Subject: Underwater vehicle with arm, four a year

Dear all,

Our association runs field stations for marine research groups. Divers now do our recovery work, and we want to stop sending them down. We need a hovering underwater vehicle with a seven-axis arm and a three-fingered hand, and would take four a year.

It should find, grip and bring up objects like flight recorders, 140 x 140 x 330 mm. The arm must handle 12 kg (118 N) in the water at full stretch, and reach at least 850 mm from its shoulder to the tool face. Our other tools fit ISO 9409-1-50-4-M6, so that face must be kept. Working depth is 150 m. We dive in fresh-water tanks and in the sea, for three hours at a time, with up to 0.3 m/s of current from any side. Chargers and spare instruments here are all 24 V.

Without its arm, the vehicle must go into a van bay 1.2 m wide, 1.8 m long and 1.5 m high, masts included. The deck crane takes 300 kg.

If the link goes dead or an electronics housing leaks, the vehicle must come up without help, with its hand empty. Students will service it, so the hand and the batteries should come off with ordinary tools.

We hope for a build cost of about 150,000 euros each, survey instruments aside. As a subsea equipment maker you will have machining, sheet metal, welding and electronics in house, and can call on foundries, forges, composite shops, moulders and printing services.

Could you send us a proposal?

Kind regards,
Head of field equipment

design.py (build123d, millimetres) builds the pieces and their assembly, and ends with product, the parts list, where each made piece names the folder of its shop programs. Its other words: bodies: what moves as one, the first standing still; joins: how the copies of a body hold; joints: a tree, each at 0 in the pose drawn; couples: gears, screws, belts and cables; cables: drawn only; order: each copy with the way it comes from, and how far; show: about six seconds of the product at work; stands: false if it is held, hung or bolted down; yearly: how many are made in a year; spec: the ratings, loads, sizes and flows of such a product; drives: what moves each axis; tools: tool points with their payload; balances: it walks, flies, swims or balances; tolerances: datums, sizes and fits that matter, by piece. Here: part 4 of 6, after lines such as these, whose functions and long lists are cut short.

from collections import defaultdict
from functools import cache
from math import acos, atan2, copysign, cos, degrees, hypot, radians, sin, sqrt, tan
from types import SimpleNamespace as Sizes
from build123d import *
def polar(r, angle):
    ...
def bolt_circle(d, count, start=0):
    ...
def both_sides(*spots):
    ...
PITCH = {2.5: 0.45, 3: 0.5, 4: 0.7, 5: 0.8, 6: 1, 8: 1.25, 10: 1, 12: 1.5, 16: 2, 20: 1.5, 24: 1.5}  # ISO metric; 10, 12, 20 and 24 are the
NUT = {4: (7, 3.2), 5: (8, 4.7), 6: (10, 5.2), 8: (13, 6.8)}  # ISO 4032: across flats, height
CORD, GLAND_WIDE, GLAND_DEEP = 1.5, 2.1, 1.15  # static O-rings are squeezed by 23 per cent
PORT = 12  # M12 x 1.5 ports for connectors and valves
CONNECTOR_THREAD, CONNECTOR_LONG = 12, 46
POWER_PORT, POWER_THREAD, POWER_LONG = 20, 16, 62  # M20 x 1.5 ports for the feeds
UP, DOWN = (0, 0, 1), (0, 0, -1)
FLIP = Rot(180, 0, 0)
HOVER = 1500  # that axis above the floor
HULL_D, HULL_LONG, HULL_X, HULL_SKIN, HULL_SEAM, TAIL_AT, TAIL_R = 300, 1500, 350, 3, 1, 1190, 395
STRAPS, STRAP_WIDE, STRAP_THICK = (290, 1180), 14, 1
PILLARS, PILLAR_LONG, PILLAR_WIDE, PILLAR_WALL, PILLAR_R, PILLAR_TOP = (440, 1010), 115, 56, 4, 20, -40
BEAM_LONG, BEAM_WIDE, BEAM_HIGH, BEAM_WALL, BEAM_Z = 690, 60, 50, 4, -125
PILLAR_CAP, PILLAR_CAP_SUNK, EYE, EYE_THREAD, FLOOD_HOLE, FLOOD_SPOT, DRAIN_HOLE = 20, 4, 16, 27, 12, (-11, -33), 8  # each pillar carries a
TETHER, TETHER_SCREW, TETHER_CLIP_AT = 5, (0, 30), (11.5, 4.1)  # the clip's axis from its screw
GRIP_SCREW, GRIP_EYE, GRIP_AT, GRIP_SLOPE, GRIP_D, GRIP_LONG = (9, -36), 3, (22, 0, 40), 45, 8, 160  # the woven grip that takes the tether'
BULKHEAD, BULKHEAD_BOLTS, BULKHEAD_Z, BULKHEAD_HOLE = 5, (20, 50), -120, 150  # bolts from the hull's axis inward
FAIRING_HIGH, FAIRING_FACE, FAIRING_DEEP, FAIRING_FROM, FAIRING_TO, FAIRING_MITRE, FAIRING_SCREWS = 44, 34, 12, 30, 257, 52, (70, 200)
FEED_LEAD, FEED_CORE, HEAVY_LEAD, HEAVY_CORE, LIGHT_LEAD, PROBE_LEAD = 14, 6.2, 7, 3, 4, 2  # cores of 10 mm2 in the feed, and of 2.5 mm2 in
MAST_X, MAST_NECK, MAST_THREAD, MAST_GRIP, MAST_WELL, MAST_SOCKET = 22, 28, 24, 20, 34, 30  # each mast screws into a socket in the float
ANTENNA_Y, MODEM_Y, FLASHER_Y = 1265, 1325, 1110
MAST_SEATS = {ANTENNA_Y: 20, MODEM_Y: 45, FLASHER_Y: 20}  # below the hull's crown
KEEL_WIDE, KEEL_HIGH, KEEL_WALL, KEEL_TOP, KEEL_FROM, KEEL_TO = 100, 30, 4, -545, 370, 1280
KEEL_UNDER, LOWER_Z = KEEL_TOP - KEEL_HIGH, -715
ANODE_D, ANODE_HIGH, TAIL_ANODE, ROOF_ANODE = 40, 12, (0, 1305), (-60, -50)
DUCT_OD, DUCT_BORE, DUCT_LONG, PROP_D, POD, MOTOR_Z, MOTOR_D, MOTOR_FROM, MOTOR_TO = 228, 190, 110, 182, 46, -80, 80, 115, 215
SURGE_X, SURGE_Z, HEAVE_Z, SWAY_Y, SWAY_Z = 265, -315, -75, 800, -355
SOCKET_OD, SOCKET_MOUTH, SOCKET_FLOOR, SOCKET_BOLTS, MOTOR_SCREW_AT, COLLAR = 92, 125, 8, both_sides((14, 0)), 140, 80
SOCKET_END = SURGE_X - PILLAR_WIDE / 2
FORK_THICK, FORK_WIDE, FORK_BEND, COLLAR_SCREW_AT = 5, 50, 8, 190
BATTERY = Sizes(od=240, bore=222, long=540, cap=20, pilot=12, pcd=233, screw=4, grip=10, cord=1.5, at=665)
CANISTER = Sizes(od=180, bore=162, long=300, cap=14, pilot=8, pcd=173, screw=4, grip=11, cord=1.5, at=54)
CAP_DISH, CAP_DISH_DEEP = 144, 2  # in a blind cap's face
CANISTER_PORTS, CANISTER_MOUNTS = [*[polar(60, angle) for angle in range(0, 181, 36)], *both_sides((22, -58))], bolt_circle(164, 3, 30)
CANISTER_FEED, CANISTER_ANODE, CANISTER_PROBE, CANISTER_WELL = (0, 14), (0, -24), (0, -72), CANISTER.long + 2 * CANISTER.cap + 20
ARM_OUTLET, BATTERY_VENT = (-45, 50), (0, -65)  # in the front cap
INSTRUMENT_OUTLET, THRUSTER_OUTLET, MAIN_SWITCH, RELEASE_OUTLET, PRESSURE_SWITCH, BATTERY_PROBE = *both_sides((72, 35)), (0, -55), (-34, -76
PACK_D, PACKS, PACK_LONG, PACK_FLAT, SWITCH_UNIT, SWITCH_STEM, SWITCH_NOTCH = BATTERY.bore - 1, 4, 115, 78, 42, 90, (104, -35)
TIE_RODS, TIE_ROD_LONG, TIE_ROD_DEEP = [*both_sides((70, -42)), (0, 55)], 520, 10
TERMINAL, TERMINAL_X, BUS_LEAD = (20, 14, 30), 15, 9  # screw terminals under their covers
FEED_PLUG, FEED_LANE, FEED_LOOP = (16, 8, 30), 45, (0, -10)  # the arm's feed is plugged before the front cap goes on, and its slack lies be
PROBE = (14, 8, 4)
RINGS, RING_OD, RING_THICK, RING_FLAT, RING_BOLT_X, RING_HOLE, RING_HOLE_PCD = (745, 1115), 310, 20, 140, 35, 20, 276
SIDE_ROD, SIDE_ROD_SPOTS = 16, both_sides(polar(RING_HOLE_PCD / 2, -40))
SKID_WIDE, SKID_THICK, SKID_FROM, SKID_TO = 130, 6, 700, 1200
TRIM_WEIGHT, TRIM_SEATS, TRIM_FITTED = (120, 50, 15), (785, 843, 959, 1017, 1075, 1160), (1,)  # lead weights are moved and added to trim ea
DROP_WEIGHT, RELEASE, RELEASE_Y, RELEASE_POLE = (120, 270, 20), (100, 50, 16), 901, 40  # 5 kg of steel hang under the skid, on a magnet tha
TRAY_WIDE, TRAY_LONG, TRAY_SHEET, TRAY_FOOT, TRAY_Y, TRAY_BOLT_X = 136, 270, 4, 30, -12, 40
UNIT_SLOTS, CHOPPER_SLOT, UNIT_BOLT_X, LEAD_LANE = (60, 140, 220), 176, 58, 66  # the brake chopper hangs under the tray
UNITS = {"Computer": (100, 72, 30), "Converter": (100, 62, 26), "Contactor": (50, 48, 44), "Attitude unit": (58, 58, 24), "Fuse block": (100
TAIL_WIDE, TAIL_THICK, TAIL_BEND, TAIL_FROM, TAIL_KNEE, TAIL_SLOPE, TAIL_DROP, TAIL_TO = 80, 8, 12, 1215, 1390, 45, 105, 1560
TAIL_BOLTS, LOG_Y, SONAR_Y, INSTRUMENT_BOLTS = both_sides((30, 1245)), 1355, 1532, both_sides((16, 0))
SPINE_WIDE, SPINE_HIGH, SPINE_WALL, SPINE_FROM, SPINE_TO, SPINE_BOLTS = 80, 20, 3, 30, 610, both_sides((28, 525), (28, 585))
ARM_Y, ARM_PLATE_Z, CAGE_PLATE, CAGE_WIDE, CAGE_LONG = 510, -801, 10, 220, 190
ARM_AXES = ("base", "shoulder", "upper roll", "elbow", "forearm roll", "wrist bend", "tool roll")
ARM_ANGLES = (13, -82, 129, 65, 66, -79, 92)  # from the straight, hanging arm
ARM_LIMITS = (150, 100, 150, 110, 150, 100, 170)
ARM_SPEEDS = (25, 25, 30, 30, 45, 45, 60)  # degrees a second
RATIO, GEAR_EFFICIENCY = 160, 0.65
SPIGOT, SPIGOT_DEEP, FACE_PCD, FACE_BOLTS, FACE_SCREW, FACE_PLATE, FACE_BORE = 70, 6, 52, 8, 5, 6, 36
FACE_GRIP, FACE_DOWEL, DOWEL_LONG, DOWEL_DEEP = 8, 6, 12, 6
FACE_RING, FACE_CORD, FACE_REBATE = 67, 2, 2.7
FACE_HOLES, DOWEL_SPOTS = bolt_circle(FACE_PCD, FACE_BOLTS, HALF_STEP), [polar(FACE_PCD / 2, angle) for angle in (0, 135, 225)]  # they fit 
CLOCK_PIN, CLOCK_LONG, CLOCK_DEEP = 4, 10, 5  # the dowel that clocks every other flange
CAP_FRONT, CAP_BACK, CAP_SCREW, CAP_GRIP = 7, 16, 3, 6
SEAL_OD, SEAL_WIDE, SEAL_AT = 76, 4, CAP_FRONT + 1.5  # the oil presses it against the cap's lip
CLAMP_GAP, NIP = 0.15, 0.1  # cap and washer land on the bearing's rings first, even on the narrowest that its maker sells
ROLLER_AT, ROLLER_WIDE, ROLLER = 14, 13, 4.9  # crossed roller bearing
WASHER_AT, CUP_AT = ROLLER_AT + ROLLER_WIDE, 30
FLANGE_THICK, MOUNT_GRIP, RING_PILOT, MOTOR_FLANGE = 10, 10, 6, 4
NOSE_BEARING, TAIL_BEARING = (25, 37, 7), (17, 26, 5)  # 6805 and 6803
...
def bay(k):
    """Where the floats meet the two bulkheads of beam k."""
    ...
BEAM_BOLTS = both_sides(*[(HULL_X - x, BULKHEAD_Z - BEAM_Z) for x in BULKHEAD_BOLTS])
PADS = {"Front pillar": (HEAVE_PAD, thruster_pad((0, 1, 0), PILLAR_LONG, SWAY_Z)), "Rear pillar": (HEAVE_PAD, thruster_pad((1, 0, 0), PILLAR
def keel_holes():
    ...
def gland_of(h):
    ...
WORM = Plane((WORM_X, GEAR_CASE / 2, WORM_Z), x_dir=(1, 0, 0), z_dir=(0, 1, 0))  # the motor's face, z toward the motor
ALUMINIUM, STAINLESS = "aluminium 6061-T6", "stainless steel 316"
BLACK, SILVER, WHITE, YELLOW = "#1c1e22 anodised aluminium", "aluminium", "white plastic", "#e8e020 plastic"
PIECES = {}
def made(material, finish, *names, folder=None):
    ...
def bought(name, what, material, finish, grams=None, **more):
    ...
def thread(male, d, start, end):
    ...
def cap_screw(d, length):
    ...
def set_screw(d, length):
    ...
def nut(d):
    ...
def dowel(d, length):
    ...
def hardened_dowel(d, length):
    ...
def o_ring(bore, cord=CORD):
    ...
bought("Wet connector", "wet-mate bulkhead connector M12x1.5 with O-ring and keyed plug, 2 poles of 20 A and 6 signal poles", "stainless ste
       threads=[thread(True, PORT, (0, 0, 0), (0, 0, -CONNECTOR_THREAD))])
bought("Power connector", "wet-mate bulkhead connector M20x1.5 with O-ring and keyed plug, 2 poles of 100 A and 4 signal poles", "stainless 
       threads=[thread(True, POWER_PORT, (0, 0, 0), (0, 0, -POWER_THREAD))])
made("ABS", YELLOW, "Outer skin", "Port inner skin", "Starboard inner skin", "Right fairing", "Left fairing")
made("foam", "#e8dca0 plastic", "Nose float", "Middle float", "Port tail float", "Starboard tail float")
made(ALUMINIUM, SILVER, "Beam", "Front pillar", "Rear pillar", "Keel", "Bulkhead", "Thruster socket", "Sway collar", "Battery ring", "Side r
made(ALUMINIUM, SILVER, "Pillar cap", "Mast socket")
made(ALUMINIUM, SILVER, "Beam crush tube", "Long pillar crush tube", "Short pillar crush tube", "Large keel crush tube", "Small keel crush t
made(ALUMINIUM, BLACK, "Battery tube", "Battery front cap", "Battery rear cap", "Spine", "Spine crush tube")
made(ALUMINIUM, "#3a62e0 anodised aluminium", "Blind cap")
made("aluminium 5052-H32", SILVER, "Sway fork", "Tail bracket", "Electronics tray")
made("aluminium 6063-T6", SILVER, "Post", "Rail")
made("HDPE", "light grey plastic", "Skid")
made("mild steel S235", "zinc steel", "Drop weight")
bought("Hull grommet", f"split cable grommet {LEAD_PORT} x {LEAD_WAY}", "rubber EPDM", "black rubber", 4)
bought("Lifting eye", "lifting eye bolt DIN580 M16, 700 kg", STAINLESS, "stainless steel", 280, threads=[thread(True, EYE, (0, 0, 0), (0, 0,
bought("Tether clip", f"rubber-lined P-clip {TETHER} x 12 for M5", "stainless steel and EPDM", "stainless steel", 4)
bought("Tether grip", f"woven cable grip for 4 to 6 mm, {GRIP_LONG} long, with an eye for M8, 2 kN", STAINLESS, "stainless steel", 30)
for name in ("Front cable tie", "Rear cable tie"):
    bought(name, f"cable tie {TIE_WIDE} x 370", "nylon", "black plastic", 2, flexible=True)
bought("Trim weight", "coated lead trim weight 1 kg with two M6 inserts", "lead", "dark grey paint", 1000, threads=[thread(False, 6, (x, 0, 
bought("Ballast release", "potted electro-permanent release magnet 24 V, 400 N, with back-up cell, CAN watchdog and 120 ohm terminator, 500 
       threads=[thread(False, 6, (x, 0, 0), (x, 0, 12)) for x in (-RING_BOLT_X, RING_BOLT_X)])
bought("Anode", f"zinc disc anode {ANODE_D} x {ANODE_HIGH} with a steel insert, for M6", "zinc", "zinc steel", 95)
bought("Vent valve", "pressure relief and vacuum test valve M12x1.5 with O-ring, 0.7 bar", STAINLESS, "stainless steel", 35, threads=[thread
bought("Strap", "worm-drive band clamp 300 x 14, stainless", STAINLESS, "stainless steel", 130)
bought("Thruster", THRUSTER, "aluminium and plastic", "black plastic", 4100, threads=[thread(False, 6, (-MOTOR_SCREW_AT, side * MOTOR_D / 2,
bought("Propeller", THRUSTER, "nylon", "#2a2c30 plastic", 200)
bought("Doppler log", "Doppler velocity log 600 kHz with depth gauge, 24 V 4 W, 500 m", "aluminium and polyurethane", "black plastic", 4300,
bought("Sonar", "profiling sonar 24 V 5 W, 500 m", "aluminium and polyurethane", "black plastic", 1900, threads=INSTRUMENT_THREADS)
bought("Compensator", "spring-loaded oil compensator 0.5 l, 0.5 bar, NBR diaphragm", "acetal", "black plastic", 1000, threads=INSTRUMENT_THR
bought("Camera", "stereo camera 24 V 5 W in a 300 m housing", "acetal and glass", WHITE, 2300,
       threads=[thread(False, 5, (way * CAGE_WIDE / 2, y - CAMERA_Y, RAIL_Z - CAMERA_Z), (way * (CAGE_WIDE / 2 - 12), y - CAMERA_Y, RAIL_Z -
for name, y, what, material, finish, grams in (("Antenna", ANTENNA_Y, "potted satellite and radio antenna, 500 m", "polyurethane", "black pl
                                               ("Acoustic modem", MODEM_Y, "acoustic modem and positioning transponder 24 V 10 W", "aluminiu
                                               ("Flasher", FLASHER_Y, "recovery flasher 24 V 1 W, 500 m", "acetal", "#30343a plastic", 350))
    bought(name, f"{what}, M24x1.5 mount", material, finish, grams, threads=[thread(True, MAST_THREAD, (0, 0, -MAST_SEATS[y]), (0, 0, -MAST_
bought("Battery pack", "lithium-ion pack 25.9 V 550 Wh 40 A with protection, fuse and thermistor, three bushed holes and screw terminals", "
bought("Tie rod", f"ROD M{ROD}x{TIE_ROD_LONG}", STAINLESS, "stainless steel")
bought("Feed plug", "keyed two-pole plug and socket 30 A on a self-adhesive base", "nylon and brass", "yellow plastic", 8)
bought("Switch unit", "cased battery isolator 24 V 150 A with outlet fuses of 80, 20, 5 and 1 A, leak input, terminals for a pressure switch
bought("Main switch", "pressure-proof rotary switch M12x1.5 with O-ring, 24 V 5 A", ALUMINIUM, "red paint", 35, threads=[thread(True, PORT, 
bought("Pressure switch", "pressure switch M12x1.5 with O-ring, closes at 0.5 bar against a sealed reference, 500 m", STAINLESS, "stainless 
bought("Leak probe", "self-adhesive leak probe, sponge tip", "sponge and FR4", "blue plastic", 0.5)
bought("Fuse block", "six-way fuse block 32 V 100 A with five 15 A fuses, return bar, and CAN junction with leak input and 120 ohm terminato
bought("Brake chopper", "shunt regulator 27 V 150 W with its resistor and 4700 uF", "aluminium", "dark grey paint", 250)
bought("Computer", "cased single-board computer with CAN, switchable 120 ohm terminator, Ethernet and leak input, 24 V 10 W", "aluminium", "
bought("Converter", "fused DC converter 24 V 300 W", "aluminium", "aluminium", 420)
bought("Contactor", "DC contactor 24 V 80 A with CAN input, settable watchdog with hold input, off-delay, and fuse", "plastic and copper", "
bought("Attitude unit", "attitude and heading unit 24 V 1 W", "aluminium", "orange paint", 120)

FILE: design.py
for s in (LARGE, SMALL):
    made(ALUMINIUM, BLACK, f"{s.name} output flange", f"{s.name} seal cap", f"{s.name} gear housing", f"{s.name} cover")
    made(ALUMINIUM, SILVER, f"{s.name} guide tube")
    made("alloy steel 42CrMo4", "bright steel", f"{s.name} clamp washer")
    made("stainless steel 303", "stainless steel", f"{s.name} rotor shaft")
    gear = f"strain wave reducer, high-torque cup component set {s.gear} with hollow wave generator, {RATIO} to 1"
    rollers = f"crossed roller bearing {s.roller_bore} x {s.roller_od} x {ROLLER_WIDE}, split outer ring"
    bought(f"{s.name} circular spline", gear, "cast iron", "grey steel", s.gear_grams[0])
    bought(f"{s.name} flexspline", gear, "alloy steel", "bright steel", s.gear_grams[1])
    bought(f"{s.name} wave generator", gear, "bearing steel", "bright steel", s.gear_grams[2])
    bought(f"{s.name} roller outer ring", rollers, "bearing steel", "ground steel", s.roller_grams[0])
    bought(f"{s.name} roller inner ring", rollers, "bearing steel", "ground steel", s.roller_grams[1])
    bought(f"{s.name} brake star", f"star wheel with slip hub, bore 17, {s.brake} N m, for a pin brake", "steel", "bright steel", 7)
for s in (STRONG, LARGE, SMALL):
    made(ALUMINIUM, SILVER, f"{s.motor_name} motor housing", f"{s.motor_name} end plate")
    motor = f"frameless torque motor {s.stator} x {s.stack}, bore {s.rotor_bore}, {s.torque} N m, 24 V winding of {s.torque_constant} N m/A, Hall sensors and thermistor"
    bought(f"{s.motor_name} stator", motor, "silicon steel and copper, potted", "copper", s.motor_grams[0])
    bought(f"{s.motor_name} rotor", motor, "steel ring with neodymium magnets", "nickel", s.motor_grams[1])
made(ALUMINIUM, BLACK, "Shoulder housing", "Elbow housing", "Wrist housing", "Bracket", "Bracket cap", "Neck", "Upper link", "Forearm link", "Base housing", "Base cover")
made(ALUMINIUM, SILVER, "Tool plate")
made("FR4", "green", "Joint board")
for ring in ("outer", "inner"):
    bought(f"Nose bearing {ring} ring", "BEARING 6805", "bearing steel", "bright steel")
    bought(f"Tail bearing {ring} ring", "BEARING 6803", "bearing steel", "bright steel")
bought("Rotary seal", f"spring-energised PTFE rotary shaft seal {SPIGOT} x {SEAL_OD} x {SEAL_WIDE}", "PTFE", "dark grey plastic", 5)
bought("Wave spring", "wave spring washer for a 26 mm bearing, 25.6 x 21.4 x 0.3, 40 N", "spring steel", "bright steel", 0.4, flexible=True)
bought("Retaining ring", f"internal spiral retaining ring {NOSE_BEARING[1]} x {RETAINER_THICK}, for a groove of {RETAINER} x {RETAINER_GROOVE}", "spring steel", "bright steel", 1.2, flexible=True)
bought("Brake solenoid", "spring-applied locking solenoid 24 V 2 W", "steel and copper", "zinc steel", 9)
bought("Encoder ring", "axial inductive encoder ring 17 x 26, etched copper scale on a hub, 4096 counts", "stainless steel, FR4 and copper", "dark grey plastic", 5)  # it works by eddy currents, so the angle magnet beside it does no harm
bought("Motor grommet", "cable grommet 8 x 6", "rubber NBR", "black rubber", 0.2)
bought("Encoder head", "surface-mount inductive encoder read head 3.3 V, immune to magnetic fields", "epoxy", "black plastic", 0.3)
bought("Angle magnet", f"diametrically magnetised ring magnet {MAGNET_OD} x {MAGNET_BORE} x {MAGNET_THICK}, N42", "neodymium, nickel plated", "nickel", 3.7)
bought("Bus connector", "Micro-Fit 3.0 right-angle header 43045-0600 with its keyed plug 43025-0600, 8.5 A a contact", "nylon and tinned brass", "black plastic", 2.6)
bought("Standoff", "male-female hexagon standoff M3 x 10 + 5, 5.5 across flats, brass", "brass", "brass", 2.2,
       threads=[thread(True, 3, (0, 0, 0), (0, 0, -PLATE_THICK)), thread(False, 3, (0, 0, STANDOFF), (0, 0, STANDOFF - 6))])
bought("Large cover seal", "O-ring 152 x 1.5", "rubber NBR", "black rubber", 1.0)
bought("Small cover seal", "O-ring 136 x 1.5", "rubber NBR", "black rubber", 0.9)
bought("Bracket seal", "O-ring 96 x 1.5", "rubber NBR", "black rubber", 0.7)
bought("Oil plug", "screw plug DIN908 M10x1 with captive NBR seal, hexagon socket 5", STAINLESS, "stainless steel", 7, threads=[thread(True, PLUG, (0, 0, 0), (0, 0, -8))])
bought("Fill valve", "capped oil fill and relief valve M12x1.5, 1 bar", "acetal and stainless steel", "black plastic", 50, threads=[thread(True, PORT, (0, 0, 0), (0, 0, -BRACKET_CAP))])
bought("Hose fitting", "straight hose fitting M12x1.5 for 8 mm hose, with O-ring", STAINLESS, "stainless steel", 25, threads=[thread(True, PORT, (0, 0, 0), (0, 0, -10))])

made("ABS", WHITE, "Hand base", "Lower palm", "Upper palm", "Knuckle core", "Knuckle cheek", "Inner link", "Link cheek", "Outer link", "Pad plate", "Drive tray", "Lead clip")
made(ALUMINIUM, SILVER, "Drive box", "Drive lid", "Hand adapter", "Capstan yoke")
made(ALUMINIUM, BLACK, "Motor clamp")
made(STAINLESS, "stainless steel", "Finger pin", "Spread sleeve", "Drive shaft", "Capstan")  # shaft and capstan of strain-hardened bar, 690 MPa
made("PTFE", WHITE, "Bush")
made("acetal (POM)", WHITE, "Capstan bush", "Pivot bush")
made("rubber EPDM", "black rubber", "Fingertip skin", "Flexible ring")
made("FR4", "green", "Sensor board")
bought("Threaded rod", f"ROD M{ROD}x{ROD_LONG}", STAINLESS, "stainless steel")
bought("Cable adjuster", f"barrel adjuster M{ADJUSTER} with lock nut, for a {FERRULE} mm ferrule", STAINLESS, "stainless steel", 5,
       threads=[{**thread(True, ADJUSTER, (0, 0, 0), (0, 0, -ADJUSTER_DEEP)), "pitch": -PITCH[ADJUSTER]}])  # it forms its thread in the print
bought("Sheath ferrule", f"swaged end ferrule {FERRULE} x {FERRULE_LONG} for a {SHEATH} mm sheath", "hardened stainless steel", "stainless steel", 0.8)
bought("Hand connector", "wet-mate stab connector M12x1.5 with O-ring, 4 ring contacts of 5 A", "stainless steel and polyurethane", "black rubber", 35, threads=[thread(True, PORT, (0, 0, 0), (0, 0, -CONNECTOR_THREAD))])
bought("Hand plug", f"flanged wet-mate plug for a {STAB} mm stab, 4 poles of 5 A, moulded into a six-way splitter with a 120 ohm CAN terminator", "polyurethane", "black rubber", 15)
bought("Mirror", "polished mirror 18 x 1", STAINLESS, "chrome", 2)
bought("Potting", "clear two-part polyurethane potting compound for marine use, 40 Shore A, degassed", "polyurethane rubber", "clear", 10)
bought("Drive box seal", "O-ring 128 x 1.5", "rubber NBR", "black rubber", 0.9)
bought("Shaft ring", "spring-energised PTFE shaft seal 10 x 14 x 2.5", "PTFE", "yellow plastic", 0.4)
bought("Potted gland", "epoxy-potted cable penetrator M10x1 with O-ring, for 4 mm cable", "acetal and epoxy", WHITE, 6, threads=[thread(True, PLUG, (0, 0, 0), (0, 0, -BOX_SKIN))])
GEARBOX = f"self-locking worm gearbox {WORM_RATIO} to 1, centres {-WORM_X:g}, module {WORM_MODULE}, 10 N m, 16 N m peak, ball thrust bearings, bore {HAND_SHAFT} with flat"
bought("Worm case", GEARBOX, "glass-filled nylon with brass inserts", "#e8e2c8 plastic", 60, threads=[thread(False, 3, WORM.from_local_coords(spot), WORM.from_local_coords((*spot, -7))) for spot in LEG_SCREWS])
bought("Worm wheel", GEARBOX, "aluminium bronze", "bronze", 48)
bought("Worm", GEARBOX, "hardened steel", "bright steel", 42)
for name, grams in (("Hand motor", 175), ("Hand motor shaft", 2.5)):
    bought(name, "brushless gear motor 22 mm, 24 V 1 A, 12 W at the shaft, 14 to 1 gearhead, 1 N m, built-in CAN controller", "steel and copper", "bright steel", grams)
PIECES["Test box"] = {"bought": "mock flight recorder 140 x 140 x 330", "material": "plastic", "finish": "#2a1c30 plastic", "grams": 1500, "prop": True}

# ---------------------------------------------------------------- Where each copy stands, what it moves with, and when it goes in
PLACES, BODIES = defaultdict(list), defaultdict(list, vehicle=[])
JOINS, JOINTS, COUPLES, DRIVES, CABLES, TOOLS = [], [], [], [], [], []


def point(frame, *at):
    return [round(v, 4) for v in (frame * Pos(*at)).position]


def heading(frame, way):
    return [round(v, 7) for v in (frame * Pos(*way)).position - frame.position]


def copy_of(piece, body, at):
    PLACES[piece].append(at)
    BODIES[body].append(f"{piece}-{len(PLACES[piece])}")
    return BODIES[body][-1]


class Bench:
    """The steps by which one group goes together. A way is given in the frame of what is put."""

    def __init__(self, name):
        self.name, self.steps = name, []

    def put(self, piece, body, at, way=UP, travel=60, **more):
        return self.unit([(piece, body)], at, way, travel, **more)[0]

    def unit(self, parts, at, way=UP, travel=60, **more):
        names = [copy_of(piece, body, at) for piece, body in parts]
        self.steps.append({"put": names, "from": heading(at, way), "travel": travel, **more})
        return names

    def several(self, piece, body, face, spots, way=UP, travel=60):
        names = [copy_of(piece, body, face * Pos(*spot)) for spot in spots]
        self.steps.append({"put": names, "from": heading(face, way), "travel": travel})
        return names

    def screws(self, d, length, body, face, spots, kind=cap_screw):
        return self.several(kind(d, length), body, face, spots, travel=length + 2)

    def fit(self, group, frame, way, travel):
        self.steps += [{"group": group.name, "steps": group.steps}, {"put": ["@" + group.name], "from": heading(frame, way), "travel": travel}]


def hinge(name, on, moves, frame, axis=UP, limits=None, angle=0):
    """limits and angle count from the straight pose."""
    JOINTS.append({"name": name, "type": "hinge", "on": on, "moves": moves, "at": point(frame, 0, 0, 0), "axis": heading(frame, axis),
                   **({"range": [limit - angle for limit in limits]} if limits else {})})


def run(body, frame, *stations):
    """Stations of a cable in one frame: (x, y, z) and the way it runs there."""
    return [[body, point(frame, *at), heading(frame, Vector(way).normalized())] for at, way in stations]


def cable(d, *runs, finish="black rubber"):
    CABLES.append({"d": d, "finish": finish, "through": [station for part in runs for station in part]})


LINE = Bench("robot")

VEHICLE = Pos(0, 0, HOVER)
AFT = Plane((0, 0, 0), x_dir=(-1, 0, 0), z_dir=(0, 1, 0)).location  # z aft, y up


# The vehicle's frame is TIG welded
def on(bench, piece, at, way=UP, travel=60, **more):
    return bench.put(piece, "vehicle", at, way, travel, **more)


def bolted(bench, d, length, face, spots, through):
    """Screws into the face, with nuts behind."""
    bench.screws(d, length, "vehicle", face, spots)
    bench.several(nut(d), "vehicle", face * Pos(0, 0, -through - NUT[d][1]), spots, DOWN, length - through + 2)


def weld_in(bench, piece, section, face, spots):
    """Crush tubes, welded at both ends and dressed flush."""
    JOINS.extend([tube, section, "weld"] for tube in bench.several(piece, "vehicle", face, spots, travel=PILLAR_LONG + 5))


DECK = VEHICLE * Pos(0, 0, KEEL_TOP)
keel, FRAME_POSTS = on(LINE, "Keel", DECK), []
weld_in(LINE, "Large keel crush tube", keel, DECK, keel_holes())
weld_in(LINE, "Small keel crush tube", keel, DECK, SPINE_BOLTS + TAIL_BOLTS)
for (piece, pads), y in zip(PADS.items(), PILLARS):
    post = on(LINE, piece, VEHICLE * Pos(0, y, 0))
    for face, through in pads:
        weld_in(LINE, "Long pillar crush tube" if through == PILLAR_LONG else "Short pillar crush tube", post, VEHICLE * Pos(0, y, 0) * face.location, SOCKET_BOLTS)
    beam = on(LINE, "Beam", VEHICLE * Pos(0, y, BEAM_Z), (1, 0, 0), BEAM_LONG)
    weld_in(LINE, "Beam crush tube", beam, VEHICLE * Pos(0, y, BEAM_Z) * across_y(-BEAM_WIDE / 2, -1).location, BEAM_BOLTS)
    cap = on(LINE, "Pillar cap", VEHICLE * Pos(0, y, PILLAR_TOP - PILLAR_CAP_SUNK))
    JOINS.extend([[post, keel, "weld"], [beam, post, "weld"], [cap, post, "weld"]])
    FRAME_POSTS.append(post)
PILLAR_HEADS = [VEHICLE * Pos(0, y, PILLAR_TOP - PILLAR_CAP_SUNK + PILLAR_CAP) for y in PILLARS]
TETHER_CLIP = PILLAR_HEADS[1] * Pos(*TETHER_SCREW)
on(LINE, "Tether clip", TETHER_CLIP)
LINE.screws(5, 12, "vehicle", TETHER_CLIP * Pos(0, 0, 2), [(0, 0)])


def fit_anode(bench, face):
    """Its seat is left bare. On a housing's cap it guards the tube and the other cap too, through their screws, whose seats and threads are bare."""
    on(bench, "Anode", face, travel=20)
    bench.screws(6, 20, "vehicle", face * Pos(0, 0, ANODE_HIGH), [(0, 0)])


def fit_probe(bench, cap, inner_face):
    JOINS.append([on(bench, "Leak probe", inner_face * FLIP, travel=10), cap, "glue"])


def core_pair(d, frame, *stations):
    """Plus and minus, side by side along y."""
    for side, colour in ((1, "red"), (-1, "black")):
        cable(d, run("vehicle", frame * Pos(0, side * (d / 2 + 0.1), 0), *stations), finish=f"{colour} rubber")


def wire_canister(tray, units, feed, wiring):
    """feed: the cores from the power connector to the first unit, and on to the second. wiring: each wet connector's unit and lead."""
    h, level = CANISTER, TRAY_Y + 13
    (first, second, third), tops = [(z - UNITS[unit][1] / 2, z + UNITS[unit][1] / 2) for unit, z in zip(units, UNIT_SLOTS)], [TRAY_Y + UNITS[unit][2] for unit in units]
    core_pair(feed, tray, ((*CANISTER_FEED, POWER_THREAD - h.cap - h.pilot), UP), ((*CANISTER_FEED, 0), UP), ((0, tops[0] - 10, first[0]), UP))
    core_pair(feed, tray, ((0, level, first[1]), UP), ((0, level, second[0]), UP))
    cable(LIGHT_LEAD, run("vehicle", tray, ((0, level, second[1]), UP), ((0, level, third[0]), UP)), finish="light grey rubber")
    cable(LIGHT_LEAD, run("vehicle", tray, ((0, tops[0], first[1] - 8), (0, 1, 0)), ((0, 46, UNIT_SLOTS[1]), UP), ((0, tops[2], third[0] + 8), (0, -1, 0))), finish="red rubber")  # stays live at a stop

    def round_the_tray(side, slot):
        (wide, _, high), z = UNITS[units[slot]], UNIT_SLOTS[slot]
        return [((side * 52, -48, z - 36), (side, 1, 2)), ((side * (TRAY_WIDE / 2 + 6), TRAY_Y - 2, z - 6), (0, 1, 0.8)), ((side * wide / 2, TRAY_Y + high - 8, z + 14), (-side, 0, 0))]

    for (x, y), (slot, d) in zip(CANISTER_PORTS, wiring):  # along the wall to the unit
        z, lane = UNIT_SLOTS[slot], polar(LEAD_LANE, 30 + degrees(atan2(y, -x)) * 2 / 3)
        way = round_the_tray(copysign(1, -x), slot) if y < TRAY_Y else [*[((*lane, at), UP) for at in sorted({30, z - 30})], ((lane[0] * UNITS[units[slot]][0] / 140, tops[slot], z), (0, -1, 0))]
        cable(d, run("vehicle", tray, ((-x, y, CONNECTOR_THREAD - h.cap - h.pilot), UP), ((-x, y, 0), UP), *way), finish="red rubber")
    watch = next(slot for slot, unit in enumerate(units) if unit in ("Fuse block", "Computer"))  # a leak is reported on the bus; it opens no contactor by itself
    cable(PROBE_LEAD, run("vehicle", tray, ((*CANISTER_PROBE, PROBE[2]), UP), *round_the_tray(1, watch)), finish="blue rubber")


def build_canister(name, at, units, feed, wiring, chopper=False):
    """at: on the tube's closed end, z toward the connectors. Gives the group, and the outer end of each connector, the feed's last."""
    h, bench, lid = CANISTER, Bench(name), Bench(f"{name} lid")
    near, far = at * Pos(0, 0, h.long), at * Rot(0, 180, 0)
    tray, outside = near * Pos(0, 0, -h.pilot) * Rot(0, 180, 0), near * Pos(0, 0, h.cap)
    on(bench, "Canister tube", at)
    cap = on(lid, "Connector cap", near)
    on(lid, "Power connector", outside * Pos(*CANISTER_FEED))
    lid.several("Wet connector", "vehicle", outside, CANISTER_PORTS)
    fit_anode(lid, outside * Pos(*CANISTER_ANODE))
    fit_probe(lid, cap, near * Pos(*CANISTER_PROBE, -h.pilot))
    on(lid, "Electronics tray", tray)
    lid.screws(4, 10, "vehicle", tray * Pos(0, 0, TRAY_SHEET), both_sides((TRAY_BOLT_X, TRAY_Y - TRAY_FOOT / 2 - 4)))
    stands = {unit: tray * Pos(0, TRAY_Y, z) * Rot(-90, 0, 0) for unit, z in zip(units, UNIT_SLOTS)}
    if chopper:  # on the arm's side of the contactor
        stands["Brake chopper"] = tray * Pos(0, TRAY_Y - TRAY_SHEET, CHOPPER_SLOT) * Rot(90, 0, 0)
        cable(HEAVY_CORE + 2, run("vehicle", tray, ((UNITS["Contactor"][0] / 2, 4, UNIT_SLOTS[1] + 12), (1, 0, 0)), ((TRAY_WIDE / 2 + 6, TRAY_Y - 2, CHOPPER_SLOT - 14), (0, -1, 0.3)),
                                  ((UNITS["Brake chopper"][0] / 2, TRAY_Y - 22, CHOPPER_SLOT - 8), (-1, 0, 0))), finish="red rubber")
    for unit, stand in stands.items():
        on(lid, unit, stand)
        lid.screws(4, 8, "vehicle", stand * Pos(0, 0, 3), both_sides((UNIT_BOLT_X, 0)))
    wire_canister(tray, units, feed, wiring)
    for face in (far, near):
        on(bench, o_ring(h.bore, h.cord), face * Pos(0, 0, -gland_of(h)[1] / 2))
        bench.fit(lid, face, UP, h.long) if face is near else on(bench, "Blind cap", face)
        bench.screws(h.screw, h.cap + h.grip, "vehicle", face * Pos(0, 0, h.cap), bolt_circle(h.pcd, 6))
    on(bench, "Vent valve", far * Pos(0, 0, h.cap - CAP_DISH_DEEP))
    return bench, [*[outside * Pos(*port, CONNECTOR_LONG) for port in CANISTER_PORTS], outside * Pos(*CANISTER_FEED, POWER_LONG)]


def leaving(frame):
    return run("vehicle", frame, ((0, 0, 0), UP))


def entering(frame):
    return run("vehicle", frame, ((0, 0, 0), DOWN))


def via(*stations):
    return run("vehicle", VEHICLE, *stations)


PLUGS, MASTS = {}, {}
HULLS = ((1, "Port", ("Converter", "Computer", "Attitude unit"), HEAVY_CORE, 8 * [(1, LIGHT_LEAD)], {"Antenna": ANTENNA_Y}),
         (-1, "Starboard", ("Contactor", "Fuse block", "Converter"), FEED_CORE, [(2, LIGHT_LEAD), (2, LIGHT_LEAD), (0, LIGHT_LEAD), *5 * [(1, HEAVY_LEAD)]], {"Flasher": FLASHER_Y, "Acoustic modem": MODEM_Y}))
for side, word, units, feed, wiring, masts in HULLS:
    hull = VEHICLE * Pos(side * HULL_X, 0, 0) * AFT
    inward = hull * Rot(0, 0, 90 - 90 * side)
    core = Bench(f"{word.lower()} float")  # float, canister and their bulkhead lift out together; the plugs lie in the open bay over the rear beam
    canister, PLUGS[side] = build_canister(f"{word.lower()} canister", hull * Pos(0, 0, bay(1)[0] - CANISTER.cap - CANISTER.long), units, feed, wiring)
    on(core, "Middle float", hull)
    core.fit(canister, hull, UP, CANISTER_WELL + 10)
    on(core, "Bulkhead", hull * Pos(0, 0, bay(1)[0]), travel=POWER_LONG + 5)
    core.screws(5, 12, "vehicle", hull * Pos(0, 0, bay(1)[0] + BULKHEAD), CANISTER_MOUNTS)
    bulkheads = [on(LINE, "Bulkhead", hull * Pos(0, 0, z), (0, 1, 0)) for z in (bay(0)[0], bay(0)[1] - BULKHEAD)]
    bolted(LINE, 8, 80, hull * Pos(0, 0, bay(0)[0]) * Rot(0, 180, 0), [(-side * x, BULKHEAD_Z) for x in BULKHEAD_BOLTS], BEAM_WIDE + 2 * BULKHEAD)
    LINE.fit(core, hull, (0, 1, 0), HULL_D)
    bulkheads.append(on(LINE, "Bulkhead", hull * Pos(0, 0, bay(1)[1] - BULKHEAD)))
    bolted(LINE, 8, 80, hull * Pos(0, 0, bay(1)[1]), [(side * x, BULKHEAD_Z) for x in BULKHEAD_BOLTS], BEAM_WIDE + 2 * BULKHEAD)
    nose, tail = on(LINE, "Nose float", hull, DOWN), on(LINE, f"{word} tail float", inward)
    JOINS.extend([[nose, bulkheads[0], "glue"], [tail, bulkheads[-1], "glue"]])
    for piece, y in masts.items():
        MASTS[piece] = VEHICLE * Pos(side * (HULL_X - MAST_X), y, HULL_D / 2)
        JOINS.append([on(LINE, "Mast socket", MASTS[piece] * Pos(0, 0, -MAST_SEATS[y])), tail, "glue"])
    skins = on(LINE, f"{word} inner skin", inward, (1, 0, 0), 155), on(LINE, "Outer skin", inward * Rot(0, 0, 180), (1, 0, 0), 155)
    JOINS.append([on(LINE, "Hull grommet", inward * facing((HULL_D / 2, 0, PILLARS[1]), (1, 0, 0)).location, travel=10), skins[0], "press"])
    for y, way in zip(STRAPS, (DOWN, UP)):
        strap = on(LINE, "Strap", hull * Pos(0, 0, y), way, 340)
        JOINS.extend([strap, skin, "clamp"] for skin in skins)
    for piece in masts:
        on(LINE, piece, MASTS[piece], travel=80)
TETHER_GRIP = PILLAR_HEADS[1] * Pos(*GRIP_SCREW)
on(LINE, "Tether grip", TETHER_GRIP)
LINE.screws(8, 20, "vehicle", TETHER_GRIP * Pos(0, 0, GRIP_EYE), [(0, 0)])
for head in PILLAR_HEADS:
    on(LINE, "Lifting eye", head)

for y in PILLARS:
    for piece, turn in (("Right fairing", Rot(0, 0, 0)), ("Right fairing", Rot(0, 0, 180)), ("Left fairing", Rot(180, 0, 0)), ("Left fairing", Rot(0, 180, 0))):
        strip = VEHICLE * Pos(0, y, BEAM_Z) * turn * Pos(0, BEAM_WIDE / 2, 0)
        LINE.steps.append({"put": [copy_of(piece, "vehicle", strip)], "path": [[20 * v for v in heading(strip, (0, 1, 0))], [0, 0, -60], [HULL_X * 1.5 * v for v in heading(strip, (1, 0, 0))]]})
        LINE.screws(4, 16, "vehicle", strip * across_y(FAIRING_DEEP).location, [(x, 0) for x in FAIRING_SCREWS])


def thruster_frame(at, outward, flow):
    return VEHICLE * Plane(at, x_dir=outward, z_dir=flow).location


def holder(frame):
    """On the motor's axis, z from the propeller toward the pillar."""
    return frame * Plane((0, 0, MOTOR_Z), x_dir=UP, z_dir=(-1, 0, 0)).location


HEAVE_REACH = PILLAR_LONG / 2 + SOCKET_END
THRUSTERS = {"port surge": thruster_frame((SURGE_X, PILLARS[1] - MOTOR_Z, SURGE_Z), (1, 0, 0), (0, 1, 0)),
             "starboard surge": thruster_frame((-SURGE_X, PILLARS[1] - MOTOR_Z, SURGE_Z), (-1, 0, 0), (0, 1, 0)),
             "front heave": thruster_frame((0, PILLARS[0] - HEAVE_REACH, HEAVE_Z - MOTOR_Z), (0, -1, 0), UP),
             "rear heave": thruster_frame((0, PILLARS[1] + HEAVE_REACH, HEAVE_Z - MOTOR_Z), (0, 1, 0), UP),
             "sway": thruster_frame((MOTOR_Z, SWAY_Y, SWAY_Z), (0, 1, 0), (-1, 0, 0))}
for name in list(THRUSTERS)[:4]:
    socket = holder(THRUSTERS[name])
    on(LINE, "Thruster socket", socket, DOWN, 40)
    floor = socket * Pos(0, 0, SOCKET_END - SOCKET_FLOOR) * FLIP
    if name == "starboard surge":
        bolted(LINE, 8, 80, floor, [(y, x) for x, y in SOCKET_BOLTS], PILLAR_WIDE + 2 * SOCKET_FLOOR)
    elif name != "port surge":
        bolted(LINE, 8, 130, floor, SOCKET_BOLTS, PILLAR_LONG + SOCKET_FLOOR)
fork = VEHICLE * Plane((0, PILLARS[0] + PILLAR_LONG / 2, SWAY_Z), x_dir=UP, z_dir=(0, 1, 0)).location
on(LINE, "Sway fork", fork)
bolted(LINE, 8, 130, fork * Pos(0, 0, FORK_THICK), SOCKET_BOLTS, PILLAR_LONG + FORK_THICK)

for name, at in THRUSTERS.items():
    unit = Bench(f"{name} thruster")
    case = on(unit, "Thruster", at)
    propeller = copy_of("Propeller", f"{name} propeller", at * Rot(0, 0, 60))
    unit.steps[-1]["put"].append(propeller)
    if name == "sway":
        on(unit, "Sway collar", holder(at), travel=100)
    LINE.fit(unit, at, UP if name == "sway" else (1, 0, 0), 110)
    for side in (-1, 1):
        reach = SOCKET_OD / 2 + FORK_THICK * (name == "sway")
        LINE.screws(6, 20 if name == "sway" else 16, "vehicle", at * facing((-MOTOR_SCREW_AT, side * reach, MOTOR_Z), (0, side, 0)).location, [(0, 0)])
        if name == "sway":
            LINE.screws(5, 10, "vehicle", at * facing((-COLLAR_SCREW_AT, side * reach, MOTOR_Z), (0, side, 0)).location, [(0, 0)])
    hinge(name, "vehicle", f"{name} propeller", at)
    DRIVES.append({"joint": name, "by": [case, propeller], "rated": 2.5, "peak": 4, "speed": 6000})


# Lower hull
TAIL = Bench("tail")
on(TAIL, "Tail bracket", DECK)
fit_anode(TAIL, DECK * Pos(*TAIL_ANODE) * FLIP)
for piece, at in (("Doppler log", DECK * Pos(0, LOG_Y, 0)), ("Sonar", DECK * Pos(0, SONAR_Y, -TAIL_DROP))):
    on(TAIL, piece, at, DOWN, 30)
    TAIL.screws(6, 16, "vehicle", at * Pos(0, 0, TAIL_THICK), INSTRUMENT_BOLTS)
LINE.fit(TAIL, VEHICLE, (0, 1, 0), 150)
bolted(LINE, 6, 45, DECK * Pos(0, 0, TAIL_THICK), TAIL_BOLTS, TAIL_THICK + KEEL_HIGH)
LOWER = VEHICLE * Pos(0, 0, LOWER_Z) * AFT
BATTERY_BENCH = Bench("battery")
tube = LOWER * Pos(0, 0, BATTERY.at)
front, rear = tube * Rot(0, 180, 0), tube * Pos(0, 0, BATTERY.long)
on(BATTERY_BENCH, "Battery tube", tube)
for y, way in zip(RINGS, (DOWN, UP)):
    ring = LOWER * Pos(0, 0, y)
    on(BATTERY_BENCH, "Battery ring", ring, way, 120)
    BATTERY_BENCH.screws(8, 16, "vehicle", ring * across_y(-BATTERY.od / 2 - 16, -1).location, [(0, 0)], set_screw)
BATTERY_BENCH.steps += [{"put": [copy_of("Side rod", "vehicle", LOWER * Pos(x, y, RINGS[0] + RING_THICK / 2))], "from": heading(LOWER, (x / abs(x), 0, 0)), "travel": 60} for x, y in SIDE_ROD_SPOTS]
for face in (LOWER * Pos(0, 0, RINGS[0] - RING_THICK / 2) * Rot(0, 180, 0), LOWER * Pos(0, 0, RINGS[1] + RING_THICK / 2)):
    BATTERY_BENCH.screws(6, 30, "vehicle", face, SIDE_ROD_SPOTS)
CARTRIDGE, FRONT_LID = Bench("battery cartridge"), Bench("battery front cap")
cap = on(CARTRIDGE, "Battery rear cap", rear)
for fitting, spot in (("Wet connector", INSTRUMENT_OUTLET), ("Wet connector", RELEASE_OUTLET), ("Power connector", THRUSTER_OUTLET), ("Main switch", MAIN_SWITCH), ("Pressure switch", PRESSURE_SWITCH)):
    on(CARTRIDGE, fitting, rear * Pos(*spot, BATTERY.cap))
fit_anode(CARTRIDGE, rear * Pos(0, 0, BATTERY.cap))
fit_probe(CARTRIDGE, cap, rear * Pos(*BATTERY_PROBE, -BATTERY.pilot))
switch_unit = rear * Pos(0, 0, -BATTERY.pilot - SWITCH_UNIT)
packs = [switch_unit * Pos(0, 0, -k * PACK_LONG) for k in range(1, PACKS + 1)]
CARTRIDGE.several("Tie rod", "vehicle", rear * Pos(0, 0, TIE_ROD_DEEP - BATTERY.pilot), TIE_RODS, DOWN, TIE_ROD_DEEP + 2)
on(CARTRIDGE, "Switch unit", switch_unit, DOWN, TIE_ROD_LONG)
*_, foremost = [on(CARTRIDGE, "Battery pack", pack, DOWN, TIE_ROD_LONG) for pack in packs]
CARTRIDGE.several(nut(ROD), "vehicle", packs[-1] * Pos(0, 0, -NUT[ROD][1]), TIE_RODS, DOWN, 12)
feed_plug = packs[-1] * Pos(-FEED_LANE, PACK_FLAT, FEED_PLUG[2])
JOINS.append([on(CARTRIDGE, "Feed plug", feed_plug, (0, 1, 0), 10), foremost, "glue"])
on(FRONT_LID, "Battery front cap", front)
for fitting, spot in (("Wet connector", ARM_OUTLET), ("Vent valve", BATTERY_VENT)):
    on(FRONT_LID, fitting, front * Pos(*spot, BATTERY.cap))
for lid, face, travel in ((CARTRIDGE, rear, BATTERY.long), (FRONT_LID, front, 60)):  # the packs are charged in place; to draw them, the housing comes off the keel by its four screws
    on(BATTERY_BENCH, o_ring(BATTERY.bore, BATTERY.cord), face * Pos(0, 0, -gland_of(BATTERY)[1] / 2))
    BATTERY_BENCH.fit(lid, face, UP, travel)
    BATTERY_BENCH.screws(BATTERY.screw, BATTERY.cap + BATTERY.grip, "vehicle", face * Pos(0, 0, BATTERY.cap), bolt_circle(BATTERY.pcd, 6))
OUTLETS = {"arm": front * Pos(*ARM_OUTLET, BATTERY.cap + CONNECTOR_LONG), "thrusters": rear * Pos(*THRUSTER_OUTLET, BATTERY.cap + POWER_LONG),
           "instruments": rear * Pos(*INSTRUMENT_OUTLET, BATTERY.cap + CONNECTOR_LONG), "release": rear * Pos(*RELEASE_OUTLET, BATTERY.cap + CONNECTOR_LONG)}
for pack, following in zip(packs, (SWITCH_UNIT, *[PACK_LONG] * PACKS)):  # the bus arches from terminal to terminal, and into the switch unit
    start, end = (PACK_LONG + TERMINAL[2]) / 2, PACK_LONG + (following - TERMINAL[2]) / 2
    for x, colour in ((-TERMINAL_X, "red"), (TERMINAL_X, "black")):
        cable(BUS_LEAD, run("vehicle", pack * Pos(x, PACK_FLAT + TERMINAL[1] / 2), ((0, 0, start), UP), ((0, (end - start) / 16, (start + end) / 2), UP), ((0, 0, end), UP)), finish=f"{colour} rubber")
level, tail = -BATTERY.pilot - SWITCH_UNIT / 2, BATTERY.cap - CONNECTOR_THREAD
for d, (x, y), start in ((FEED_CORE, THRUSTER_OUTLET, BATTERY.cap - POWER_THREAD), (HEAVY_CORE, INSTRUMENT_OUTLET, tail)):
    core_pair(d, rear, ((x, y, start), DOWN), ((x, y, -BATTERY.pilot), DOWN), ((copysign(SWITCH_STEM / 2, x), y, level - 6), (-x, 0, 0)))
for x, y in (MAIN_SWITCH, RELEASE_OUTLET, PRESSURE_SWITCH):  # two cores to the isolator's control input; supply and CAN for the release; two cores that go on to the thrusters' outlet
    cable(LIGHT_LEAD, run("vehicle", rear, ((x, y, tail), DOWN), ((x, y, -BATTERY.pilot), DOWN), ((x, SWITCH_NOTCH[1], level), (0, 1, 0))), finish="light grey rubber")
cable(PROBE_LEAD, run("vehicle", rear, *[((BATTERY_PROBE[0], y, -BATTERY.pilot - PROBE[2] / 2), (0, 1, 0)) for y in (BATTERY_PROBE[1] + PROBE[1] / 2, SWITCH_NOTCH[1])]), finish="blue rubber")
for side, colour in ((1, "red"), (-1, "black")):  # the arm's feed: a loose half turn behind the front cap, the plug, and aft along the flats
    aside, high, gap = side * (HEAVY_CORE / 2 + 0.1), FEED_PLUG[1] / 2, -BATTERY.pilot - 9
    x, bend = FEED_LANE + aside, 4 * HEAVY_CORE
    cable(HEAVY_CORE, run("vehicle", front, ((ARM_OUTLET[0] - aside, ARM_OUTLET[1], tail), DOWN), ((ARM_OUTLET[0] - aside, ARM_OUTLET[1], gap + bend), DOWN), ((-x, ARM_OUTLET[1] - bend, gap), (0, -1, 0)),
                          *[(Vector(*FEED_LOOP, gap) + Vector(polar(x, angle)), (*polar(1, angle + 90), 0)) for angle in (180, 270, 0)], ((x, PACK_FLAT + high - bend, gap), (0, 1, 0)), ((x, PACK_FLAT + high, gap - bend), DOWN)),
          run("vehicle", feed_plug, ((-aside, high, -FEED_PLUG[2] / 2), UP)), finish=f"{colour} rubber")
    cable(HEAVY_CORE, run("vehicle", feed_plug, ((-aside, high, FEED_PLUG[2] / 2), UP)),
          run("vehicle", switch_unit, ((-x, PACK_FLAT + high, -bend), UP), ((-x - 15, PACK_FLAT - 4, bend), (0, -1, 1)), ((-SWITCH_STEM / 2, PACK_FLAT - 22 - aside, SWITCH_UNIT / 2 + 6), (1, 0, 0))), finish=f"{colour} rubber")
LINE.fit(BATTERY_BENCH, VEHICLE, DOWN, 60)
LINE.screws(8, 45, "vehicle", DECK, keel_holes())
skid = VEHICLE * Pos(0, 0, LOWER_Z - RING_FLAT - SKID_THICK)
SKID = Bench("skid")
on(SKID, "Skid", skid)
trimmed = [TRIM_SEATS[k] for k in TRIM_FITTED]
SKID.several("Trim weight", "vehicle", skid * Pos(0, 0, SKID_THICK), [(0, y) for y in trimmed])
RELEASE_SEAT = skid * Pos(0, RELEASE_Y, SKID_THICK)
release = on(SKID, "Ballast release", RELEASE_SEAT)
SKID.screws(6, 16, "vehicle", skid * FLIP, both_sides(*[(RING_BOLT_X, -y) for y in (*trimmed, RELEASE_Y)]))
LINE.fit(SKID, skid, DOWN, 60)
LINE.screws(6, 16, "vehicle", skid * FLIP, mirrored(keel_holes()))
JOINS.append([on(LINE, "Drop weight", skid * Pos(0, RELEASE_Y), DOWN, 20), release, "magnet"])


# The arm
def clock(bench, flange, body, face, spot):
    """Presses the clocking dowel into a flange."""
    JOINS.append([bench.put(dowel(CLOCK_PIN, CLOCK_LONG), body, face * Pos(*spot[0], -CLOCK_DEEP)), flange, "press"])


def fit_drive(bench, axis, s, case, output, at, turning):
    """Builds the drive of one axis, and bolts it into its housing. at, turning: the frames of case and output on the output face, z inward."""
    name = ARM_AXES[axis]
    size, spinner = s.name, f"{name} rotor"
    gear, front, hub, motor, shaft = (Bench(f"{name} {group}") for group in ("drive", "seal cap", "output", "motor", "shaft"))

    def above(z):
        return at * Pos(0, 0, z)

    def below(z):
        return above(z) * FLIP

    housing = gear.put(f"{size} gear housing", case, at)
    clock(gear, housing, case, above(s.mount), s.clock_spot)
    gear.unit([(f"{size} roller outer ring", case), (f"{size} roller inner ring", output)], at, DOWN)
    gear.put(o_ring(s.roller_od), case, above(CAP_BACK - CLAMP_GAP + GLAND_DEEP / 2), DOWN)
    cap = front.put(f"{size} seal cap", case, at)
    seal = front.put("Rotary seal", case, above(SEAL_AT))
    gear.fit(front, at, DOWN, 60)
    gear.screws(CAP_SCREW, 12, case, below(CAP_FRONT + CAP_SCREW), s.cap_holes)
    flange = hub.put(f"{size} output flange", output, turning)
    tube = hub.put(f"{size} guide tube", output, turning)
    JOINS.extend([pin, flange, "press"] for pin in hub.several(dowel(FACE_DOWEL, DOWEL_LONG), output, turning * Pos(0, 0, DOWEL_DEEP - DOWEL_LONG), DOWEL_SPOTS, DOWN))
    JOINS.extend([pin, flange, "press"] for pin in hub.several(hardened_dowel(*s.cup_dowel), output, turning * Pos(0, 0, WASHER_AT - CUP_DOWEL_DEEP), s.cup_dowels))
    gear.fit(hub, at, DOWN, 130)
    gear.put(f"{size} clamp washer", output, turning, travel=100)
    cup = gear.put(f"{size} flexspline", output, turning, travel=100)
    gear.screws(*s.cup_screw, output, turning * Pos(0, 0, CUP_AT + s.boss_thick), s.cup_holes)
    gear.put(f"{size} circular spline", case, at, travel=80)

    can = motor.put(f"{s.motor_name} motor housing", case, at)
    nose = motor.unit([("Nose bearing outer ring", case), ("Nose bearing inner ring", spinner)], above(s.bearing))
    motor.put("Retaining ring", case, above(s.retainer))
    coils = motor.put(f"{s.motor_name} stator", case, at)
    spindle = shaft.put(f"{size} rotor shaft", spinner, at)
    magnets = shaft.put(f"{s.motor_name} rotor", spinner, at, DOWN)
    motor.fit(shaft, at, UP, 60)
    wave = motor.put(f"{size} wave generator", spinner, at, DOWN)
    motor.screws(WAVE_SCREW, s.wave_screw, spinner, below(s.seat), bolt_circle(WAVE_PCD, 4))
    tail = motor.unit([("Tail bearing outer ring", case), ("Tail bearing inner ring", spinner)], above(s.tail_bearing))
    motor.put("Wave spring", case, above(s.tail_bearing + TAIL_BEARING[2]))
    lid = motor.put(f"{s.motor_name} end plate", case, at)
    bush = motor.put("Motor grommet", case, at * Pos(*s.lead_spot, s.plate), travel=10)
    if s.flanged:
        motor.screws(3, 10, case, above(s.plate), bolt_circle(PLATE_PCD, 3))
    gear.fit(motor, at, UP, 80)
    gear.screws(s.screw, s.ring_screw, case, above(s.ring_bolted), s.ring_holes)

    plate = above(s.plate)
    star = gear.put(f"{size} brake star", spinner, plate)
    ring = gear.put("Encoder ring", spinner, plate)
    gear.put("Brake solenoid", case, plate)
    gear.screws(2.5, 6, case, above(s.plate + BRAKE_EAR), BRAKE_SPOTS)
    gear.several("Standoff", case, plate, STANDOFF_SPOTS)
    electronics = Bench(f"{name} board")
    board = electronics.put("Joint board", case, above(s.board))
    head = electronics.put("Encoder head", case, plate, DOWN)
    JOINS.extend([header, board, "solder"] for header in electronics.several("Bus connector", case, above(s.board + BOARD_THICK), [(0, BUS_IN), (0, BUS_OUT)]))
    gear.fit(electronics, at, UP, 30)
    gear.screws(3, 6, case, above(s.board + BOARD_THICK), STANDOFF_SPOTS)
    magnet = gear.put("Angle magnet", output, turning * Pos(0, 0, s.guide_end - MAGNET_THICK))
    gear.put(o_ring(s.ring_od), case, above(s.mount - GLAND_DEEP / 2), travel=80)
    gear.put(o_ring(FACE_RING, FACE_CORD), output, above(FACE_REBATE / 2), DOWN)
    bench.fit(gear, at, DOWN, 80)
    bench.screws(s.screw, FLANGE_THICK + MOUNT_GRIP, case, below(s.mount - FLANGE_THICK), s.mount_holes)

    JOINS.extend([[seal, cap, "press"], [tube, flange, "glue"], [magnet, tube, "glue"], [coils, can, "glue"], [magnets, spindle, "glue"], [nose[0], can, "press"], [tail[1], spindle, "press"],
                  [star, spindle, "press"], [ring, spindle, "glue"], [bush, lid, "press"], [head, board, "solder"]])
    hinge(spinner, case, spinner, at, DOWN)
    COUPLES.append({"follows": spinner, "drive": name, "ratio": -RATIO, "between": [wave, cup], "unit": True})
    DRIVES.append({"joint": name, "by": [coils, magnets], "rated": round(s.torque * RATIO * GEAR_EFFICIENCY), "peak": round(s.peak * RATIO * GEAR_EFFICIENCY), "speed": ARM_SPEEDS[axis], "brake": True})
    ends = [((PHASE_PADS[0] + k * PHASE_PITCH, PHASE_PADS[1]), [], "red") for k in (1, 0, -1)] + [(HALL_PLUG, [((-22, y, s.plate + 4), (0, -1, 0)) for y in (4, -8)], "light grey")]  # three phases; Hall sensors and thermistor
    for (x, y), (end, way, colour) in zip(bolt_circle(1.5 * PHASE_CORE, 4), ends):
        x, y = s.lead_spot[0] + x, s.lead_spot[1] + y
        cable(PHASE_CORE, run(case, at, ((x, y, s.stack_at + s.stack + WINDING), UP), ((x, y, s.plate - 2), UP), *way, ((*end, s.board), UP)), finish=f"{colour} rubber")
    cable(1.5, run(case, at, ((28, 5, s.plate + 6), (0, 1, 0)), ((*BRAKE_PLUG, s.board), UP)), finish="blue rubber")  # brake coil


def arm_joint(axis, on, moves, frame, about=UP):
    hinge(ARM_AXES[axis], on, moves, frame, about, (-ARM_LIMITS[axis], ARM_LIMITS[axis]), ARM_ANGLES[axis])


def fit_link(bench, piece, body, at, length):
    """Bolts a link on a rolling output, and gives the frame at its far end."""
    link = bench.put(piece, body, at)
    bench.screws(FACE_SCREW, FACE_PLATE + FACE_GRIP, body, at * Pos(0, 0, FACE_PLATE), FACE_HOLES)
    clock(bench, link, body, at * Pos(0, 0, length), LINK_CLOCK)
    bench.put(o_ring(LINK_BORE), body, at * Pos(0, 0, length - GLAND_DEEP / 2))
    return at * Pos(0, 0, length)


def bus(*runs):
    """The arm's bus: loose cores, side by side round the line that the runs give."""
    stations = [station for part in runs for station in part]
    for spot, colour in zip(bolt_circle(2 * BUS_LAY, len(BUS_CORES)), BUS_CORES):
        last = Vector(stations[0][2])
        aside, core = Plane((0, 0, 0), z_dir=last).from_local_coords(spot), []
        for body, at, way in stations:
            aside, last = aside - (last + Vector(way)) * aside.dot(Vector(way)) / (1 + last.dot(Vector(way))), Vector(way)
            core.append([body, [round(v, 2) for v in Vector(at) + aside], way])
        cable(BUS_CORE, core, finish=f"{colour} rubber")


def out_of_board(s, body, at):
    """The bus from a board's outgoing plug into the guide tube, and through it to the output face."""
    top = s.board + BOARD_THICK
    return run(body, at, ((0, BUS_OUT + PLUG_TO, top + HEADER_HIGH / 2), (0, 1, 0.3)), ((0, -6, s.guide_end + 3.5), (0, 1, -0.1)), ((0, 0, s.guide_end - 3), DOWN), ((0, 0, GUIDE_AT), DOWN))


def into_board(s, body, at):
    return run(body, at, ((0, BUS_IN + PLUG_TO, s.board + BOARD_THICK + HEADER_HIGH / 2), (0, -1, 0)))


def slack_turn(body, output):
    """One loose turn behind a rolling output, which the twist of the bus winds and unwinds."""
    return run(body, output, *[((*polar(SLACK_R, 90 * k), 2 * k - 2), (*polar(1, 90 * k + 90), 0.15)) for k in range(4)])


def backward(stations):
    return [[body, at, [-v for v in way]] for body, at, way in reversed(stations)]


def fit_module(bench, m, axis, bodies, link_end, lead):
    """Bracket and two-axis module on a link's end. Gives the frame of the rolling output and the lead that leaves it."""
    near, case, far = bodies
    bracket = link_end * Pos(0, 0, FOOT)
    bench.put("Bracket", near, bracket)
    bench.screws(FACE_SCREW, 25, near, bracket * Pos(0, 0, -FOOT_TOP - FACE_SCREW), LINK_HOLES)
    here = bracket * Rot(0, ARM_ANGLES[axis], 0)
    bend, roll = Pos(0, OUTPUT_Y, 0) * Rot(90, 0, 0), here * Pos(0, 0, m.length)
    module = Bench(f"{m.name.lower()} module")
    module.put(f"{m.name} housing", case, here)
    fit_drive(module, axis, m.bend, case, near, here * bend, bracket * bend)
    fit_drive(module, axis + 1, m.roll, case, far, roll * FLIP, roll * Rot(0, 0, ARM_ANGLES[axis + 1]) * FLIP)
    cover = here * across_y(m.cover_y, -1).location
    module.put(f"{m.cover} seal", case, cover * Pos(0, 0, -GLAND_DEEP / 2))
    module.put(m.cover, case, cover)
    module.screws(COVER_SCREW, COVER_RIM + COVER_GRIP, case, cover * Pos(0, 0, COVER_RIM), m.cover_holes)
    module.put("Oil plug", case, cover * Pos(0, m.tongue - PLUG_BACK, COVER_THICK))
    bench.fit(module, bracket, (0, -1, 0), 140)
    bench.screws(FACE_SCREW, FACE_PLATE + FACE_GRIP, near, bracket * across_y(OUTPUT_Y + FACE_PLATE).location, FACE_HOLES)
    cap = bracket * across_y(CHEEK_OUT).location * Rot(0, 0, 180)
    bench.put("Bracket seal", near, cap * Pos(0, 0, -GLAND_DEEP / 2))
    bench.put("Bracket cap", near, cap)
    bench.screws(COVER_SCREW, BRACKET_CAP_RIM + COVER_GRIP, near, cap * Pos(0, 0, BRACKET_CAP_RIM), BRACKET_CAP_HOLES)
    bench.put("Fill valve", near, cap * Pos(0, 0, BRACKET_CAP))
    arm_joint(axis, near, case, bracket, (0, 1, 0))
    arm_joint(axis + 1, case, far, roll)

    duct, channel = -DUCT_AT - 1, CHEEK_OUT - 3.5
    bus(lead, run(near, bracket, ((0, 0, duct - 16), UP), ((0, 16, duct), (0, 1, 0)), ((0, channel - 16, duct), (0, 1, 0)), ((0, channel, duct + 16), UP), ((0, channel, -16), UP), ((0, channel - 16, 0), (0, -1, 0))),
        backward(out_of_board(m.bend, case, here * bend)))
    plug_y, plug_z = OUTPUT_Y - m.bend.board - BOARD_THICK - HEADER_HIGH / 2, m.length - m.roll.board - BOARD_THICK - HEADER_HIGH / 2
    bus(backward(into_board(m.bend, case, here * bend)), run(case, here, ((0, plug_y, plug_z - 12), UP)), into_board(m.roll, case, roll * FLIP))
    output = roll * Rot(0, 0, ARM_ANGLES[axis + 1])
    return output, out_of_board(m.roll, case, roll * FLIP) + slack_turn(far, output)


ARM = Bench("arm")
BASE = VEHICLE * Pos(0, ARM_Y, ARM_PLATE_Z - BASE_SHOULDER)  # on the first output face, z up
BASE_LID = BASE * Pos(0, 0, BASE_TOP + BASE_COVER)
first_output = BASE * Rot(0, 180, 0) * Rot(0, 0, ARM_ANGLES[0])
ARM.put("Base housing", "vehicle", BASE)
fit_drive(ARM, 0, LARGE, "vehicle", "turret", BASE, first_output * FLIP)
arm_joint(0, "vehicle", "turret", first_output)
ARM.put(o_ring(BASE_BORE), "vehicle", BASE * Pos(0, 0, BASE_TOP - GLAND_DEEP / 2))
ARM.put("Base cover", "vehicle", BASE * Pos(0, 0, BASE_TOP))
ARM.screws(COVER_SCREW, 16, "vehicle", BASE_LID, BASE_COVER_HOLES)
ARM.put("Wet connector", "vehicle", BASE_LID * Pos(*BASE_PORTS[0]))
ARM.put("Hose fitting", "vehicle", BASE_LID * Pos(*BASE_PORTS[1]))
bus(run("vehicle", BASE, ((*BASE_PORTS[0], BASE_TOP - BASE_PILOT), DOWN), ((-27, -4, BASE_TOP - 12), (-0.3, 1, -0.1)), ((-24, 24, BASE_TOP - 12), (0.5, 1, 0)), ((-7, 38, BASE_TOP - 12), (1, 0.3, -0.3))),
    run("vehicle", BASE, ((0, BUS_IN + PLUG_TO, LARGE.board + BOARD_THICK + HEADER_HIGH / 2), (0.6, -1, -0.3))))
end, lead = fit_link(ARM, "Neck", "turret", first_output, NECK), out_of_board(LARGE, "vehicle", BASE) + slack_turn("turret", first_output)
output, lead = fit_module(ARM, SHOULDER, 1, ("turret", "shoulder module", "upper arm"), end, lead)
end = fit_link(ARM, "Upper link", "upper arm", output, UPPER_LINK)
output, lead = fit_module(ARM, ELBOW, 3, ("upper arm", "elbow module", "forearm"), end, lead)
end = fit_link(ARM, "Forearm link", "forearm", output, FOREARM_LINK)
HAND, lead = fit_module(ARM, WRIST, 5, ("forearm", "wrist module", "hand"), end, lead)
end = fit_link(ARM, "Neck", "hand", HAND, NECK)
tool_plate = ARM.put("Tool plate", "hand", end)
ARM.screws(FACE_SCREW, 14, "hand", end * Pos(0, 0, TOOL_PLATE - 6), LINK_HOLES)
JOINS.append([ARM.put(dowel(TOOL_DOWEL, DOWEL_LONG), "hand", end * Pos(*TOOL_DOWEL_SPOT[0], TOOL_PLATE - DOWEL_DEEP)), tool_plate, "press"])
ARM.put("Hand connector", "hand", end * Pos(0, 0, TOOL_PLATE - TOOL_RECESS_DEEP))  # before the adapter, while a socket spanner reaches it
ARM.put("Hand adapter", "hand", HAND)
ARM.screws(6, 16, "hand", HAND * Pos(0, 0, HAND_BASE_AT), TOOL_HOLES)
bus(lead, run("hand", end, ((0, 0, -LINK_PILOT), UP)))

# The hand
GRIPPER = Bench("hand")
FINGERS = {"thumb": (0, 0), "left": (120, 180 - SPREAD), "right": (240, 180 + SPREAD)}  # the corner that each stands on, and the way its back faces
UPRIGHT = Rot(90, 0, 0)  # a link's piece runs along y; in the finger it runs along z
FINGER_FRAMES, HAND_DRIVES = {}, {}


def fit_fork(bench, kind, body, pivot, bolts, link, clip_at):
    """Two bushed cheeks on a core, with the next link and its pin between them. Gives the sensor lead's way through the clip on one cheek's back."""
    clip = pivot * Pos(CHEEK_R, clip_at, (CORE + CHEEK) / 2) * Rot(-90, 0, 0)
    for side in (pivot, pivot * Rot(0, 180, 0)):
        half = Bench(f"{kind.lower()} {len(PLACES[kind]) + 1}")
        plate = half.put(kind, body, side * Pos(0, 0, CORE / 2))
        JOINS.append([half.put("Bush", body, side * Pos(0, 0, CORE / 2 + SIDE_PLAY), DOWN), plate, "press"])
        if side is pivot:
            JOINS.append([half.put("Lead clip", body, clip, (1, 0, 0), 10), plate, "glue"])
        bench.fit(half, side, UP, 40)
        if side is pivot:
            bench.fit(link, pivot, DOWN, 60)
    bench.several(nut(4), body, pivot * Rot(0, 180, 0) * Pos(0, 0, FINGER_WIDE / 2 - BOLT_WELL), bolts)
    bench.screws(4, 45, body, pivot * Pos(0, 0, FINGER_WIDE / 2 - BOLT_WELL), bolts)
    return run(body, clip, ((CLIP_LEAD, 0, 0), UP))
